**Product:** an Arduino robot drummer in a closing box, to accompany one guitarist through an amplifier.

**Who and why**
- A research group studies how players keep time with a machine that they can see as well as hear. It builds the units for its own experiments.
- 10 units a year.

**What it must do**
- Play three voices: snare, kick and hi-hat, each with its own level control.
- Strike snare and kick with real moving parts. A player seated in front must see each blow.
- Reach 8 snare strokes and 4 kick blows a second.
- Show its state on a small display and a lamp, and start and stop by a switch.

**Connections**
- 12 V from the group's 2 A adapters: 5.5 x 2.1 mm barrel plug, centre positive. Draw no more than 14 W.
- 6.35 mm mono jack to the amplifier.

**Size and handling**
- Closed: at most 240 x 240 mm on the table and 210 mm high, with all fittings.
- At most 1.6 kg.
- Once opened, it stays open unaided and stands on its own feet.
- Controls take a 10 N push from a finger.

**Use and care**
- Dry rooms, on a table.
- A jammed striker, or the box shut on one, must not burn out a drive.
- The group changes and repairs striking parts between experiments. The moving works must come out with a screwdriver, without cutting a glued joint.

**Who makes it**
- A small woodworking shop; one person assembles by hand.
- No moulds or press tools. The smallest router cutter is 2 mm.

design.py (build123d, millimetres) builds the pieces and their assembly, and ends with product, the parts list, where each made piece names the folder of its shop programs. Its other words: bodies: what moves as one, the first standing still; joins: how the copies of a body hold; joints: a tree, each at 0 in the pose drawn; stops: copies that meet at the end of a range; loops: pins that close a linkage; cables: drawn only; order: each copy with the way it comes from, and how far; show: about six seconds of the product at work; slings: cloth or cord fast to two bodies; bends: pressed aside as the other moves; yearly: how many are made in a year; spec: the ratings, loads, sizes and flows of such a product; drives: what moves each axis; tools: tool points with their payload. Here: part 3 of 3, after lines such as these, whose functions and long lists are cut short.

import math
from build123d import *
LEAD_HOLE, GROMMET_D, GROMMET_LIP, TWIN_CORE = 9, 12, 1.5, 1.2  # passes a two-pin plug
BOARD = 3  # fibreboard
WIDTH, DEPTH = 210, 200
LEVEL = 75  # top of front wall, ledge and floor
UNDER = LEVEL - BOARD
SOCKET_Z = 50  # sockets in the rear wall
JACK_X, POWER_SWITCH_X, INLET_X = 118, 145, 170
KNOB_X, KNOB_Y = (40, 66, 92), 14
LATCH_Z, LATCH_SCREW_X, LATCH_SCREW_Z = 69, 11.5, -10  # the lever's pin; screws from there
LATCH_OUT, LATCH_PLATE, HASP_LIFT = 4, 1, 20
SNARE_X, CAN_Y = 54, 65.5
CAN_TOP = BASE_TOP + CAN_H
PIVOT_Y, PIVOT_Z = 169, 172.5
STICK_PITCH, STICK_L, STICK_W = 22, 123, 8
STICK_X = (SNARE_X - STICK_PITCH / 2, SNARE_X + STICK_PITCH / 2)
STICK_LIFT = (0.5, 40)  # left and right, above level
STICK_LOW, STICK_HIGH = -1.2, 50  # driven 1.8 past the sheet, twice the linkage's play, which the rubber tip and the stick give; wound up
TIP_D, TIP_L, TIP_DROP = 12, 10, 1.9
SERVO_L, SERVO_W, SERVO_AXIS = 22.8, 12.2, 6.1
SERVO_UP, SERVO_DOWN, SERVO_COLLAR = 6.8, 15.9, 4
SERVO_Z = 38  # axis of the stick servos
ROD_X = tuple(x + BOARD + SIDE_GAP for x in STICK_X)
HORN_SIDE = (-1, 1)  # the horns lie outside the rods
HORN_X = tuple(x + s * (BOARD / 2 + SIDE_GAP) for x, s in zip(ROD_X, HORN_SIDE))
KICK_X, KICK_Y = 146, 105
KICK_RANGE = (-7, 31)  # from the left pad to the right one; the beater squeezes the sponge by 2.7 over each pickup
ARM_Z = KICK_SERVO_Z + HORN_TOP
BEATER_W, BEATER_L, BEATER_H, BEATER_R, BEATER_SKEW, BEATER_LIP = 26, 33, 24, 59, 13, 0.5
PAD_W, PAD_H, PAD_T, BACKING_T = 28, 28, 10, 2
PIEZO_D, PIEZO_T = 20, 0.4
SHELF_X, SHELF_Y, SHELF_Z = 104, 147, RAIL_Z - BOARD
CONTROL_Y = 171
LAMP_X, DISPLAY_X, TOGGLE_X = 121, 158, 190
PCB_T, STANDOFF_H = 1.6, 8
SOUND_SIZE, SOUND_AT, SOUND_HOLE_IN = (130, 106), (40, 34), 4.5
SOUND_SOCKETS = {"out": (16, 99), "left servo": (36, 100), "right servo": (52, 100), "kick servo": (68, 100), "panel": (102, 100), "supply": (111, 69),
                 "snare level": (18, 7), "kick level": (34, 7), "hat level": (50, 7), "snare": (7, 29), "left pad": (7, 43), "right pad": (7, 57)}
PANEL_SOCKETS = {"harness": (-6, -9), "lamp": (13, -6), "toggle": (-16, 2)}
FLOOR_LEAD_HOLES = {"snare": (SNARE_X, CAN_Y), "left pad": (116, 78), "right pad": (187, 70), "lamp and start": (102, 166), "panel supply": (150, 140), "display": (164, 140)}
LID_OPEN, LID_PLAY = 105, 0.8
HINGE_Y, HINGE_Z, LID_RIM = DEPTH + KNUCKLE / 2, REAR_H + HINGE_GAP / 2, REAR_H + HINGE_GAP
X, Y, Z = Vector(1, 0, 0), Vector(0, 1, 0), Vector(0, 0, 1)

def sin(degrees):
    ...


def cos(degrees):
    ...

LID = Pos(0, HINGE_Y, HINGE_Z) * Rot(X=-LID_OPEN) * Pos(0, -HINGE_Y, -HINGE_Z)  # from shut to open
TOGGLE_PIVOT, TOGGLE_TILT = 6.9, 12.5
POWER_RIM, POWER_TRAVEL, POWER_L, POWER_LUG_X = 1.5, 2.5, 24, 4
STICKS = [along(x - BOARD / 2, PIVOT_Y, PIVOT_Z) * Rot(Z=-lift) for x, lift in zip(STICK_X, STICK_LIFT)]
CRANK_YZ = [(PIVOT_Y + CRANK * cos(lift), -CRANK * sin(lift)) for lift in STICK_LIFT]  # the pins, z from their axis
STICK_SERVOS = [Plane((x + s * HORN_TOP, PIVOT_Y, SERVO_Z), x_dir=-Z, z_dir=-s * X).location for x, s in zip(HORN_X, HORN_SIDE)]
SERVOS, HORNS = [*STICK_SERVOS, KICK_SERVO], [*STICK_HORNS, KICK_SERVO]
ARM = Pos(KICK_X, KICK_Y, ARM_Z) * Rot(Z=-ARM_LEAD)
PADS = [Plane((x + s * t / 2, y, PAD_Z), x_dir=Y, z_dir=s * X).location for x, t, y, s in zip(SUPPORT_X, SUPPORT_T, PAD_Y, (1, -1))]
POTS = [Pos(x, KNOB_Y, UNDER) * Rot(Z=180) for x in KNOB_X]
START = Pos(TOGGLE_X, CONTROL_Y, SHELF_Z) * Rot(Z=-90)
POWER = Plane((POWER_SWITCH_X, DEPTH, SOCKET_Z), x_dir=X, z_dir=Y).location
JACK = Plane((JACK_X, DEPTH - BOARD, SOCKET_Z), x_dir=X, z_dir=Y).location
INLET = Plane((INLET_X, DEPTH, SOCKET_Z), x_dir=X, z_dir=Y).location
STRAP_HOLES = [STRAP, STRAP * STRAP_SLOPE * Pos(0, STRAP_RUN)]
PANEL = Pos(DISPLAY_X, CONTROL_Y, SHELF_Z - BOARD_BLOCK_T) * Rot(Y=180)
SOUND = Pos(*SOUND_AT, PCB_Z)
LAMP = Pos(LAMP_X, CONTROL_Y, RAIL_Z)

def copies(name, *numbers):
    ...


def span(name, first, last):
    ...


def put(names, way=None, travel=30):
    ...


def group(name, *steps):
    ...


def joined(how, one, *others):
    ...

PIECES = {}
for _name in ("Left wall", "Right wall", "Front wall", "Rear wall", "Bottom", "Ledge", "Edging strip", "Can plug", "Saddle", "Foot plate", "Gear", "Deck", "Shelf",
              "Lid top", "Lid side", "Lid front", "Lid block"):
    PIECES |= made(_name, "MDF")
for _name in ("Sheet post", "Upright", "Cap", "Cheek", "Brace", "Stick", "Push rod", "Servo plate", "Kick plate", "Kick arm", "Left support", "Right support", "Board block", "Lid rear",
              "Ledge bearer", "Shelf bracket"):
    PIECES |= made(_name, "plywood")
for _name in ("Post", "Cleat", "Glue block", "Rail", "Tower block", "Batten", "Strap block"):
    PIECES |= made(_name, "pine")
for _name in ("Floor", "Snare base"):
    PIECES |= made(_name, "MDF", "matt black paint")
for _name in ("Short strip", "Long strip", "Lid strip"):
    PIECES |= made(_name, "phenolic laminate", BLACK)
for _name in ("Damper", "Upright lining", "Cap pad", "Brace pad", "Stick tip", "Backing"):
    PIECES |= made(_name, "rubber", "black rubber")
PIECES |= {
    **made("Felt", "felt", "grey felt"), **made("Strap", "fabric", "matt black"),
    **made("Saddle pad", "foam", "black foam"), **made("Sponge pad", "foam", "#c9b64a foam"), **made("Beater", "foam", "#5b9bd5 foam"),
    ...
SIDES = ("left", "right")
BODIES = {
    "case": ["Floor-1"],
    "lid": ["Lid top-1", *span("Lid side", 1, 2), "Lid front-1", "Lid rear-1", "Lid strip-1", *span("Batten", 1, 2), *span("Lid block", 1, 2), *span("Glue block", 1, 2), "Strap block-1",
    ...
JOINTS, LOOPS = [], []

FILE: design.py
for _k, _side in enumerate(SIDES):
    _n, (_y, _z) = _k + 1, CRANK_YZ[_k]
    BODIES[f"{_side} horn"] = [f"Servo output-{_n}", f"Long horn-{_n}", f"Horn screw-{_n}"]
    BODIES[f"{_side} rod"] = [f"Push rod-{_n}", f"Tail pin-{_n}", f"Horn pin-{_n}", *copies("E-clip", _n, _n + 2)]
    BODIES[f"{_side} stick"] = [f"{piece}-{_n}" for piece in ("Stick", "Stick tip", "Stick hub", "Tail bush")]
    JOINTS += [
        {"name": f"{_side} snare", "type": "hinge", "on": "case", "moves": f"{_side} horn", "at": [HORN_X[_k], PIVOT_Y, SERVO_Z], "axis": [-1, 0, 0], "range": [STICK_LOW - STICK_LIFT[_k], STICK_HIGH - STICK_LIFT[_k]]},
        {"name": f"{_side} horn pin", "type": "hinge", "on": f"{_side} horn", "moves": f"{_side} rod", "at": [ROD_X[_k], _y, SERVO_Z + _z], "axis": [-1, 0, 0]},
        {"name": f"{_side} pivot", "type": "hinge", "on": "case", "moves": f"{_side} stick", "at": [STICK_X[_k], PIVOT_Y, PIVOT_Z], "axis": [-1, 0, 0]},
    ]
    LOOPS.append({"between": [f"{_side} rod", f"{_side} stick"], "at": [STICK_X[_k], _y, PIVOT_Z + _z], "axis": [1, 0, 0]})
# The lid shuts only on lowered sticks
PARKED = {f"{side} snare": STICK_LIFT[0] - lift for side, lift in zip(SIDES, STICK_LIFT)}
JOINTS += [
    {"name": "kick", "type": "hinge", "on": "case", "moves": "kick arm", "at": [KICK_X, KICK_Y, ARM_Z], "axis": [0, 0, 1], "range": list(KICK_RANGE)},
    {"name": "lid", "type": "hinge", "on": "case", "moves": "lid", "at": [WIDTH / 2, HINGE_Y, HINGE_Z], "axis": [1, 0, 0], "range": [0, LID_OPEN], "after": PARKED, "holds_by": "hand"},
    {"name": "latch", "type": "hinge", "on": "case", "moves": "hasp", "at": [WIDTH / 2, -LATCH_OUT, LATCH_Z], "axis": [-1, 0, 0], "range": [-HASP_LIFT, 90 - HASP_LIFT], "holds_by": ["Latch lever-1", "Latch body-1"]},
    {"name": "start switch", "type": "hinge", "on": "case", "moves": "start lever", "at": [TOGGLE_X, CONTROL_Y, SHELF_Z + TOGGLE_PIVOT], "axis": [1, 0, 0], "range": [0, 2 * TOGGLE_TILT],
     "holds_by": ["Toggle switch lever-1", "Toggle switch body-1"]},
    {"name": "power switch", "type": "slide", "on": "case", "moves": "power button", "at": [POWER_SWITCH_X, DEPTH, SOCKET_Z], "axis": [0, -1, 0], "range": [0, POWER_TRAVEL],
     "holds_by": ["Power switch button-1", "Power switch body-1"]},
]
VOICES = ("snare", "kick", "hat")
for _k, _name in enumerate(VOICES):
    BODIES[f"{_name} knob"] = [f"{piece}-{_k + 1}" for piece in ("Potentiometer shaft", "Knob", "Knob rim")]
    JOINTS.append({"name": f"{_name} level", "type": "hinge", "on": "case", "moves": f"{_name} knob", "at": [KNOB_X[_k], KNOB_Y, LEVEL], "axis": [0, 0, -1], "range": [-150, 150],
                   "holds_by": [f"Potentiometer shaft-{_k + 1}", f"Potentiometer body-{_k + 1}"]})

JOINS = [
    *joined("glue", "Left wall-1", "Post-1", "Post-3", "Cleat-1", "Cleat-3", "Upright-1"),
    *joined("glue", "Right wall-1", "Post-2", "Post-4", "Cleat-2", "Cleat-4"), *joined("glue", "Front wall-1", "Ledge bearer-1"),
    *joined("glue", "Rear wall-1", "Rail-1", "Felt-1", *span("Shelf bracket", 1, 2)), *joined("glue", "Rail-1", "Short strip-1", "Long strip-1"),
    *joined("glue", "Bottom-1", *span("Foot", 1, 4)), *joined("glue", "Floor-1", "Edging strip-1"),
    *joined("glue", "Can plug-1", "Can tube-1"), *joined("glue", "Can end-1", "Piezo pickup-3"),
    *joined("glue", "Drum sheet-1", "Saddle pad-1", "Damper-1"), *joined("glue", "Saddle-1", "Saddle pad-1"), *joined("glue", "Sheet post-1", "Saddle-1", "Snare base-1"),
    *joined("glue", "Upright-1", "Upright lining-1"), *joined("glue", "Cap-1", "Cap pad-1", "Tab-1"),
    *joined("glue", "Tower block-1", "Cheek-1", "Cheek-2", "Brace-1"), *joined("glue", "Cheek-2", "Foot plate-1"), *joined("glue", "Brace-1", "Brace pad-1"),
    *joined("press", "Pivot wire-1", "Cheek-1", "Cheek-2"), *joined("clamp", "Wire clip-1", "Pivot wire-1"),
    *[join for k in (1, 2) for join in joined("glue", f"Stick-{k}", f"Stick tip-{k}", f"Stick hub-{k}", f"Tail bush-{k}") + joined("glue", f"Push rod-{k}", f"Tail pin-{k}", f"Horn pin-{k}")],
    *joined("glue", "Kick arm-1", "Beater-1"), *joined("glue", "Gear-1", "Hub sleeve-1"), *joined("press", "Deck-1", "Bush-1"),
    *[join for k, wall in ((1, "Left support-1"), (2, "Right support-1")) for join in joined("glue", f"Backing-{k}", wall, f"Piezo pickup-{k}", f"Sponge pad-{k}")],
    *[[f"Knob-{k}", f"Potentiometer shaft-{k}", "press"] for k in (1, 2, 3)],
    *joined("glue", "Lamp collar-1", "Shelf-1", "Lamp LED-1", "Lamp dome-1"), *joined("glue", "Shelf-1", *span("Board block", 1, 2)),
    *joined("solder", "Panel board-1", *span("Display pin", 1, 4)),
    *joined("glue", "Lid top-1", *span("Lid side", 1, 2), "Lid front-1", "Lid rear-1", *span("Batten", 1, 2), "Strap block-1"),
    *joined("glue", "Lid rear-1", "Lid strip-1", *span("Lid block", 1, 2)), *joined("glue", "Lid front-1", *span("Glue block", 1, 2)),
    *[join for k in (1, 2) for join in joined("glue", f"Lid side-{k}", f"Batten-{k}", f"Lid block-{k}", f"Glue block-{k}", "Lid front-1")],
]


def drive_group(k):
    """A stick's servo on its plate. It slides off the rod's pin and drops out as one, after its E-clip and two screws that lie open from above."""
    out = Plane(STICK_SERVOS[k - 1]).z_dir
    return group(f"drive {k}", put(f"Servo plate-{k}"), put([f"Servo case-{k}", f"Servo output-{k}"], Y), put(span("Servo screw", 2 * k - 1, 2 * k), -out),
                 put(span("Servo nut", 2 * k - 1, 2 * k), out), put(f"Long horn-{k}", out), put(f"Horn screw-{k}", out))


def toggle_steps():
    """The lever leans, so the switch and its nut follow it for the first part of their way."""
    lean = Plane(START * Rot(Y=-TOGGLE_TILT)).z_dir
    return [{"put": ["Toggle switch body-1", "Toggle switch lever-1"], "path": [list(Z * -9.5), list(lean * -20)]}, {"put": ["Toggle nut-1"], "path": [list(Z * 6.5), list(lean * 20)]}]


def stick_group(k):
    """A stick with its hub and bush, and its rod with both pins; the brass bores get a drop of oil."""
    tip_way, outward = -Plane(STICKS[k - 1]).x_dir, X * HORN_SIDE[k - 1]
    return group(f"stick {k}", put(f"Stick-{k}"), put(f"Stick tip-{k}", tip_way), put(f"Stick hub-{k}", -outward), put(f"Tail bush-{k}", X),
                 group(f"rod {k}", put(f"Push rod-{k}"), put(f"Tail pin-{k}", X), put(f"Horn pin-{k}", -outward)), put(f"@rod {k}", X), put(f"E-clip-{k}", Y, 10))


LID_IN_WAY, LID_BACK = -Plane(LID).z_dir, Plane(LID).y_dir
STRAP_WAY = Plane(STRAP_HOLES[1]).z_dir
# The horn, arm, spoke, hub and latch screws go in with removable thread locker.
# The two plate screws are left a turn loose, and tightened from behind the deck when that is screwed down. Nothing is glued once the case is put together.
ORDER = [
    group("left side", put("Left wall-1"), put(copies("Post", 1, 3), X), put(copies("Cleat", 1, 3), X), put("Upright-1", X), put("Upright lining-1", X)),
    group("right side", put("Right wall-1"), put(copies("Post", 2, 4), -X), put(copies("Cleat", 2, 4), -X)),
    group("front", put("Front wall-1"), put("Ledge bearer-1", Y), put(["Latch body-1", "Latch lever-1"], -Y), put(span("Catch screw", 1, 2), -Y)),
    group("ledge", put("Ledge-1"), *[step for k in (1, 2, 3) for step in (put([f"Potentiometer body-{k}", f"Potentiometer shaft-{k}"], -Z), put(f"Potentiometer nut-{k}", Z), put([f"Knob-{k}", f"Knob rim-{k}"], Z))]),
    drive_group(1), drive_group(2),
    group("drive 3", put("Kick plate-1"), put(span("Servo nut", 5, 6), Z), put(["Servo case-3", "Servo output-3"], -Z), put(span("Kick screw", 1, 2), -Z)),
    group("drum", put("Drum sheet-1"), put("Damper-1", Z)),
    stick_group(1), stick_group(2),
    group("tower", put("Tower block-1"), put("Brace-1", -Y), put("Brace pad-1", -Y), put("Cheek-2", X), put("Foot plate-1", X), put("Tower screw-2", X),
          put("Pivot wire-1", X, 45), put("@stick 2", -X, 45), put("@stick 1", -X), put("Cheek-1", -X), put("Tower screw-1", -X), put("Wire clip-1", -X)),
    group("kick arm", put("Kick arm-1"), put("Spindle-1", Z), put("Double horn-1", -Z), put(span("Arm screw", 1, 2), -Z), put("Beater-1", Z)),
    *[group(f"{side} pad", put(f"{side.title()} support-1"), put(f"Backing-{k}", way), put(f"Piezo pickup-{k}", way), put(f"Sponge pad-{k}", way)) for k, side, way in ((1, "left", X), (2, "right", -X))],
    group("deck", put("Deck-1"), put("Bush-1", Z)),
    group("gear", put("Gear-1"), put("Carrier-1", -Z), put(span("Spoke screw", 1, 2), Z), put("Hub sleeve-1", Z)),
    group("can", put(["Can tube-1", "Can rim-1", "Can end-1"]), put("Piezo pickup-3", -Z, 100)),
    group("cap", put("Cap-1"), put("Cap pad-1", Z), put("Tab-1", Z)),
    group("works", put("Floor-1"), put(span("Grommet", 1, len(FLOOR_LEAD_HOLES)), Z), put("@drive 3", -Z), put(span("Plate washer", 1, 2), Z), put(span("Plate screw", 1, 2), Z), put("Snare base-1", Z), put("Edging strip-1", Z),
          put("Can plug-1", Z), put(span("Floor screw", 1, 2), -Z), put("Sheet post-1", Z), put("Base screw-3", -Z), put("Saddle-1", Z), put("Saddle screw-1", Z), put("Saddle pad-1", Z), put("@can", Z, 100),
          put("@tower", Z, 160), put(span("Base screw", 1, 2), -Z), {"put": ["@drum"], "path": [[0, 0, 1], [0, -130, 0]]},
          *[{"put": [f"@drive {k}"], "path": [list(X * 4 * s), list(Z * -60)]} for k, s in enumerate(HORN_SIDE, 1)], put(span("Floor screw", 3, 6), Z), put(span("E-clip", 3, 4), Y, 15),
          put("@left pad", Z), put("@right pad", Z), put(span("Support screw", 1, 4), -Z), put("@kick arm", Z, 40), put("Horn screw-3", Z, 50),
          put("@deck", Z), put(span("Deck screw", 1, 4), Z), put("@gear", Z), put("Hub screw-1", Z)),
    group("console", put("Shelf-1"), put("Rail-1", Z), put(span("Shelf screw", 1, 2), -Z), put(["Short strip-1", "Long strip-1"], -Y), put(span("Board block", 1, 2), -Z),
          group("panel", put("Panel board-1"), put(["Display module-1", "Display glass-1", *span("Display pin", 1, 4)], Z)), put("@panel", -Z), put(span("Panel screw", 1, 4), -Z),
          *toggle_steps(), put("Lamp collar-1", Z), put("Lamp LED-1", Z), put("Lamp dome-1", Z),
          put("Strap-1", -Y, 80), put("Strap washer-1", -Y, 60), put("Strap screw-1", -Y, 60)),

    group("rear", put("Rear wall-1"), put(["Felt-1", *span("Shelf bracket", 1, 2)], -Y), put(span("Bracket screw", 1, 2), Y), put("Output jack-1", -Y), put("Jack nut-1", Y), put("Power socket-1", Y), put("Socket nut-1", -Y),
          put(["Power switch body-1", "Power switch button-1"], Y, 40), put("Power switch nut-1", -Y, 40), put("@console", Z, 50)),
    group("lid", put("Lid top-1"), put(span("Lid side", 1, 2), LID_IN_WAY), put("Lid rear-1", LID_BACK), put(span("Batten", 1, 2), LID_IN_WAY), put("Lid front-1", -LID_BACK),
          put(span("Lid block", 1, 2), LID_IN_WAY), put("Lid side screw-1", -X), put("Lid side screw-2", X), put(span("Glue block", 1, 2), LID_BACK), put("Lid strip-1", LID_IN_WAY), put("Strap block-1", LID_IN_WAY),
          put("Keeper-1", -LID_BACK), put(span("Latch screw", 1, 2), -LID_BACK), put(span("Latch nut", 1, 2), LID_BACK),
          *[put([f"Hinge fixed leaf-{k}", f"Hinge lid leaf-{k}"], LID_BACK) for k in (1, 2)], put(span("Lid screw", 1, 4), LID_BACK)),
    group("bottom", put("Bottom-1"), put(span("Standoff", 1, 4), Z), put(span("Standoff screw", 1, 4), -Z), put("Sound board-1", Z), put(span("Board screw", 1, 4), Z)),
    put("@left side"), put("@front", -Y), put(span("Wall screw", 1, 2), -Y), put("@right side", X), put(span("Wall screw", 3, 4), -Y),
    put("@ledge", Z), put(span("Post screw", 1, 2), Z), put("@works", Z, 170), put(span("Post screw", 3, 4), Z), put(span("Cleat screw", 1, 2), Z), put(span("Wall screw", 9, 10), X),
    put("@cap", Z), put(span("Cap screw", 1, 2), -X), put("@rear", Y, 60), put(span("Wall screw", 5, 8), Y), put("Rail screw-1", -X), put("Rail screw-2", X),
    put("@lid", Y, 60), put(span("Hinge screw", 1, 4), Y, 10), put("Strap washer-2", STRAP_WAY, 100), put("Strap screw-2", STRAP_WAY, 100),
    put("@bottom", -Z, 50), put(span("Cleat screw", 3, 6), -Z), put(span("Foot", 1, 4), -Z),
]


def lead(d, colours, *points, row=X, twist=0):
    """A cable of the fixed case through these points: one core of each colour, side by side along the row of pins where it ends, twisted by so many degrees on its way."""
    spots = [Vector(p) for p in points]
    ways = [((b - a) / (b - a).length ** 2 + (c - b) / (c - b).length ** 2).normalized() for a, b, c in zip(spots, spots[1:], spots[2:])]
    ways = [(spots[1] - spots[0]).normalized(), *ways, (spots[-1] - spots[-2]).normalized()]
    sides, cores = [row], colours.split()
    for way in ways[::-1]:
        sides.insert(0, (sides[0] - way * sides[0].dot(way)).normalized())
    if twist:
        sides = [side.rotate(Axis((0, 0, 0), way), twist * (1 - k / (len(ways) - 1))) for k, (way, side) in enumerate(zip(ways, sides))]
    return [{"d": d, "finish": f"{colour} plastic", "through": [["case", list(p + side * d * (k - (len(cores) - 1) / 2)), list(way)] for p, way, side in zip(spots, ways, sides)]}
            for k, colour in enumerate(cores)]


def into(board, spot, dx=0, height=7):
    """The last two points of a cable that comes straight down into a socket on a board."""
    return [(board * Pos(spot[0] + dx, spot[1], PCB_T + height + up)).position for up in (3, 0)]


def sound(name, dx=0):
    return into(SOUND, SOUND_SOCKETS[name], dx)


def panel(name, dx=0):
    return into(PANEL, PANEL_SOCKETS[name], dx)


def down(name):
    """Through a grommet in the floor."""
    return [(*FLOOR_LEAD_HOLES[name], z) for z in (LEVEL + 4, LEVEL + 2, UNDER - 2, UNDER - 4)]


def start(place, point, way):
    """The first two points of a cable that leaves a terminal."""
    return [(place * Pos(Vector(point) + way * out)).position for out in (0, 3)]


def slack(x, y, z, heading, hand):
    """One falling turn of spare lead, to the left (1) or right (-1) of its way."""
    return [(Pos(x, y, z) * Rot(Z=heading) * Pos(SLACK_R * sin(a), hand * SLACK_R * (1 - cos(a)), -SLACK_FALL * a / 360)).position for a in range(0, 361, 90)]


def hairpin(x, voice):
    """A level control's spare lead: back from its knob and forward again to its socket."""
    end = SOUND_AT[0] + SOUND_SOCKETS[f"{voice} level"][0]
    return [(x, 72, 64), ((x + end) / 2, 89, 54), (end, 72, 44), (end, 47, 38), *sound(f"{voice} level")]


# Rails: 12 V 2 A from an outside adapter (5.5 x 2.1 plug, centre plus), by the power socket and the power switch (which cuts every rail) to the sound board,
#   and behind its fuse and reverse-polarity guard to the amplifiers (8 mA) and, by a diode, to the controller (70 mA), an Arduino Nano on that board;
#   5 V 3 A from the sound board's step-down converter to the three servos (0.8 A each when stalled), each behind a resettable fuse of its own;
#   5 V 50 mA from the controller's regulator to the panel board, for the display, the lamp and the start switch.
# Each servo has its driver and its feedback potentiometer inside, and no brake; its flat lead brings 5 V, ground and the pulse (D9, D10, D11).
# A1, A2 and A3 read the servos' currents: at a mean of over 0.4 A through one second (a jam, or the lid shut on the sticks) D7 turns the converter off, as it is in a reset.
# D8 gates the hi-hat's noise, A0 reads the kick pickups for timing, D6 lights the lamp, D2 reads the start switch, SDA and SCL drive the display.
# Every lead ends in a keyed plug at its board, and is long enough to lower the bottom by 60, to unplug it or to reach the controller's USB socket and the kick's balance trimmer.
# The panel's harness joins like pins: 1 SCL and 2 SDA black, 3 (5 V) and 4 (ground) white, 5 lamp and 6 start green.
# The audio leads are twisted, and each pad's lead is held under its glued sponge. Cores are drawn side by side and end over their sockets without plugs
SLACK_R, SLACK_FALL = 10, 6
SERVO_LEAD, SERVO_CORES, POWER_LUG = (SERVO_AXIS, 0, 4 - SERVO_DOWN), "brown red orange", -POWER_L - 6
PIEZO_EDGE = (PIEZO_D / 2, 0, BACKING_T + 0.7)
LEADS = [
    lead(1.6, "red", *start(INLET, (0, -3, -18.5), -Z), (167, 164, 53), (158, 157, 52), *start(POWER, (POWER_LUG_X, 0, POWER_LUG), -Z)[::-1]),
    lead(1.6, "red", *start(POWER, (-POWER_LUG_X, 0, POWER_LUG), -Z), *slack(142, 142, 45, -90, -1), (148, 114, 36), *sound("supply", -1.3)),
    lead(1.6, "black", *start(INLET, (0, 3, -18.5), -Z), *slack(172, 140, 45, -90, 1), (157, 112, 36), *sound("supply", 1.3)),
    lead(1.1, SERVO_CORES, *start(SERVOS[0], SERVO_LEAD, X), (16, 159, 22), (20, 144, 32), *slack(36, 122, 46, -30, 1), (66, 122, 40), (75, 131, 34), *sound("left servo")),
    lead(1.1, SERVO_CORES, *start(SERVOS[1], SERVO_LEAD, X), (99, 159, 21), (100, 146, 34), *slack(98, 122, 42, -90, -1), (88, 112, 35), (86, 126, 35), *sound("right servo")),
    lead(1.1, SERVO_CORES, *start(SERVOS[2], SERVO_LEAD, X), (165, 97, 50), (156, 87, 46), *slack(138, 85, 43, 180, 1), (116, 98, 36), (109, 126, 34), *sound("kick servo")),
    lead(1.4, "white", *start(JACK, (0, 6, -31), -Z), (111, 148, 51), *slack(84, 134, 51, 195, 1), (61, 133, 40), *sound("out", -1.3)),
    lead(1.4, "black", *start(JACK, (0, -6, -31), -Z), (111, 148, 54), *slack(84, 134, 53, 195, 1), (64, 133, 41), *sound("out", 1.3)),
    *[lead(1.2, "red white black", *start(place, (0, -17.5, -3.55), -Y), *hairpin(x, voice)) for place, x, voice in zip(POTS, KNOB_X, VOICES)],
    lead(TWIN_CORE, "red black", (SNARE_X, CAN_Y, CAN_TOP - 3.3 - PIEZO_T), *down("snare"), (56, 76, 61), (50, 100, 62), (38, 104, 52), (34, 86, 42), (44, 67, 35), *sound("snare"), row=Y),
    lead(TWIN_CORE, "red black", *start(PADS[0], PIEZO_EDGE, X), (114, 78, 86), *down("left pad"), *slack(110, 88, 57, 150, -1), (98, 86, 40), (58, 78, 34), *sound("left pad"), row=Y),
    lead(TWIN_CORE, "red black", *start(PADS[1], PIEZO_EDGE, X), (189, 66, 88), *down("right pad"), *slack(172, 62, 57, 190, 1), (116, 68, 35), (58, 91, 34), *sound("right pad"), row=Y),
    lead(1.4, "black black", *start(LAMP, (0, 0, -7), -Z), (LAMP_X, CONTROL_Y, 122), (LAMP_X + 1, CONTROL_Y, 112), (132, 170, 105), (143, 166, 114), *panel("lamp")),
    lead(4.2, "black", *start(LAMP, (0, 0, -7), -Z), (LAMP_X, CONTROL_Y, 122), (LAMP_X, CONTROL_Y, 116)),  # the sleeve over that lead
    lead(1.2, "white black", *start(START, (0, 0, -13.9), -Z), (182, 173, 117), *panel("toggle"), row=Y),
    lead(TWIN_CORE, "black black", *panel("harness", -5)[::-1], (176, 168, 106), (188, 166, 98), (180, 150, 90), (168, 142, 87), *down("display"),
         *slack(177, 146, 60, 45, -1), (176, 152, 40), (152, 142, 34), *sound("panel", -5)),
    lead(TWIN_CORE, "white white", *panel("harness")[::-1], (160, 172, 102), (149, 172, 87), (142, 156, 86), (147, 144, 86), *down("panel supply"),
         *slack(137, 146, 60, 160, 1), (126, 146, 44), (139, 137, 36), *sound("panel"), twist=180),
    lead(TWIN_CORE, "green green", *panel("harness", 5)[::-1], (150, 178, 110), (128, 193, 108), (104, 192, 108), (82, 191, 112), (78, 183, 110), (96, 168, 96), *down("lamp and start"),
         (105, 155, 60), *slack(108, 138, 58, -70, -1), (124, 124, 46), (144, 129, 36), *sound("panel", 5)),
]

DOWN_STROKE = [STICK_LOW - lift for lift in STICK_LIFT]
UP_STROKE = [STICK_LIFT[1] + 5 - lift for lift in STICK_LIFT]

product = {
    "name": "Robot drummer",
    "yearly": 10,
    "pieces": PIECES,
    "bodies": BODIES,
    "joins": JOINS,
    "joints": JOINTS,
    "loops": LOOPS,
    "stops": [{"joint": "lid", "at": LID_OPEN, "between": ["Lid front-1", "Front wall-1"]}, {"joint": "lid", "at": 0, "between": ["Hinge lid leaf-1", "Hinge fixed leaf-1"]}],
    # The strap comes taut as the hinges' heels meet, and shares the open lid with them; it is fitted limp, and stands in the order as drawn taut
    "slings": [["Strap-1", "case", "lid"]],
    "bends": [[f"Sponge pad-{k}", "Beater-1"] for k in (1, 2)],
    # peak is the servo's stall torque at 4.8 V, rated a third of it, speed without load; horn, rod and tail are 1:1
    "drives": [{"joint": joint, "by": [f"Servo case-{k}", f"Servo output-{k}"], "rated": 0.06, "peak": 0.18, "speed": 600, "brake": False} for k, joint in enumerate(("left snare", "right snare", "kick"), 1)],
    "tools": [*[{"on": f"Stick tip-{k}", "at": list((place * Pos(TIP_L / 2 - STICK_L, -TIP_DROP - TIP_D / 2, BOARD / 2)).position), "payload_kg": 0} for k, place in enumerate(STICKS, 1)],
              {"on": "Beater-1", "at": list((ARM * Pos(0, -BEATER_R, BEATER_H / 2)).position), "payload_kg": 0}],
    "cables": [core for cores in LEADS for core in cores],
    "order": ORDER,
    "show": [
        {"light": True, "seconds": 0.3},
        *[{"move": move, "seconds": 0.3} for _ in range(3) for move in (
            {"kick": KICK_RANGE[1], "left snare": UP_STROKE[0], "right snare": UP_STROKE[1]},
            {"right snare": DOWN_STROKE[1], "kick": sum(KICK_RANGE) / 2},
            {"kick": KICK_RANGE[0], "right snare": UP_STROKE[1]},
            {"left snare": DOWN_STROKE[0], "kick": sum(KICK_RANGE) / 2},
            {"right snare": DOWN_STROKE[1], "left snare": UP_STROKE[0]},
            {"left snare": DOWN_STROKE[0], "right snare": UP_STROKE[1]})],
        {"move": {"kick": 0, "left snare": 0, "right snare": 0}, "seconds": 0.3},
    ],
    "spec": {"grams": 1350, "volts": 12, "watts": 14},
}
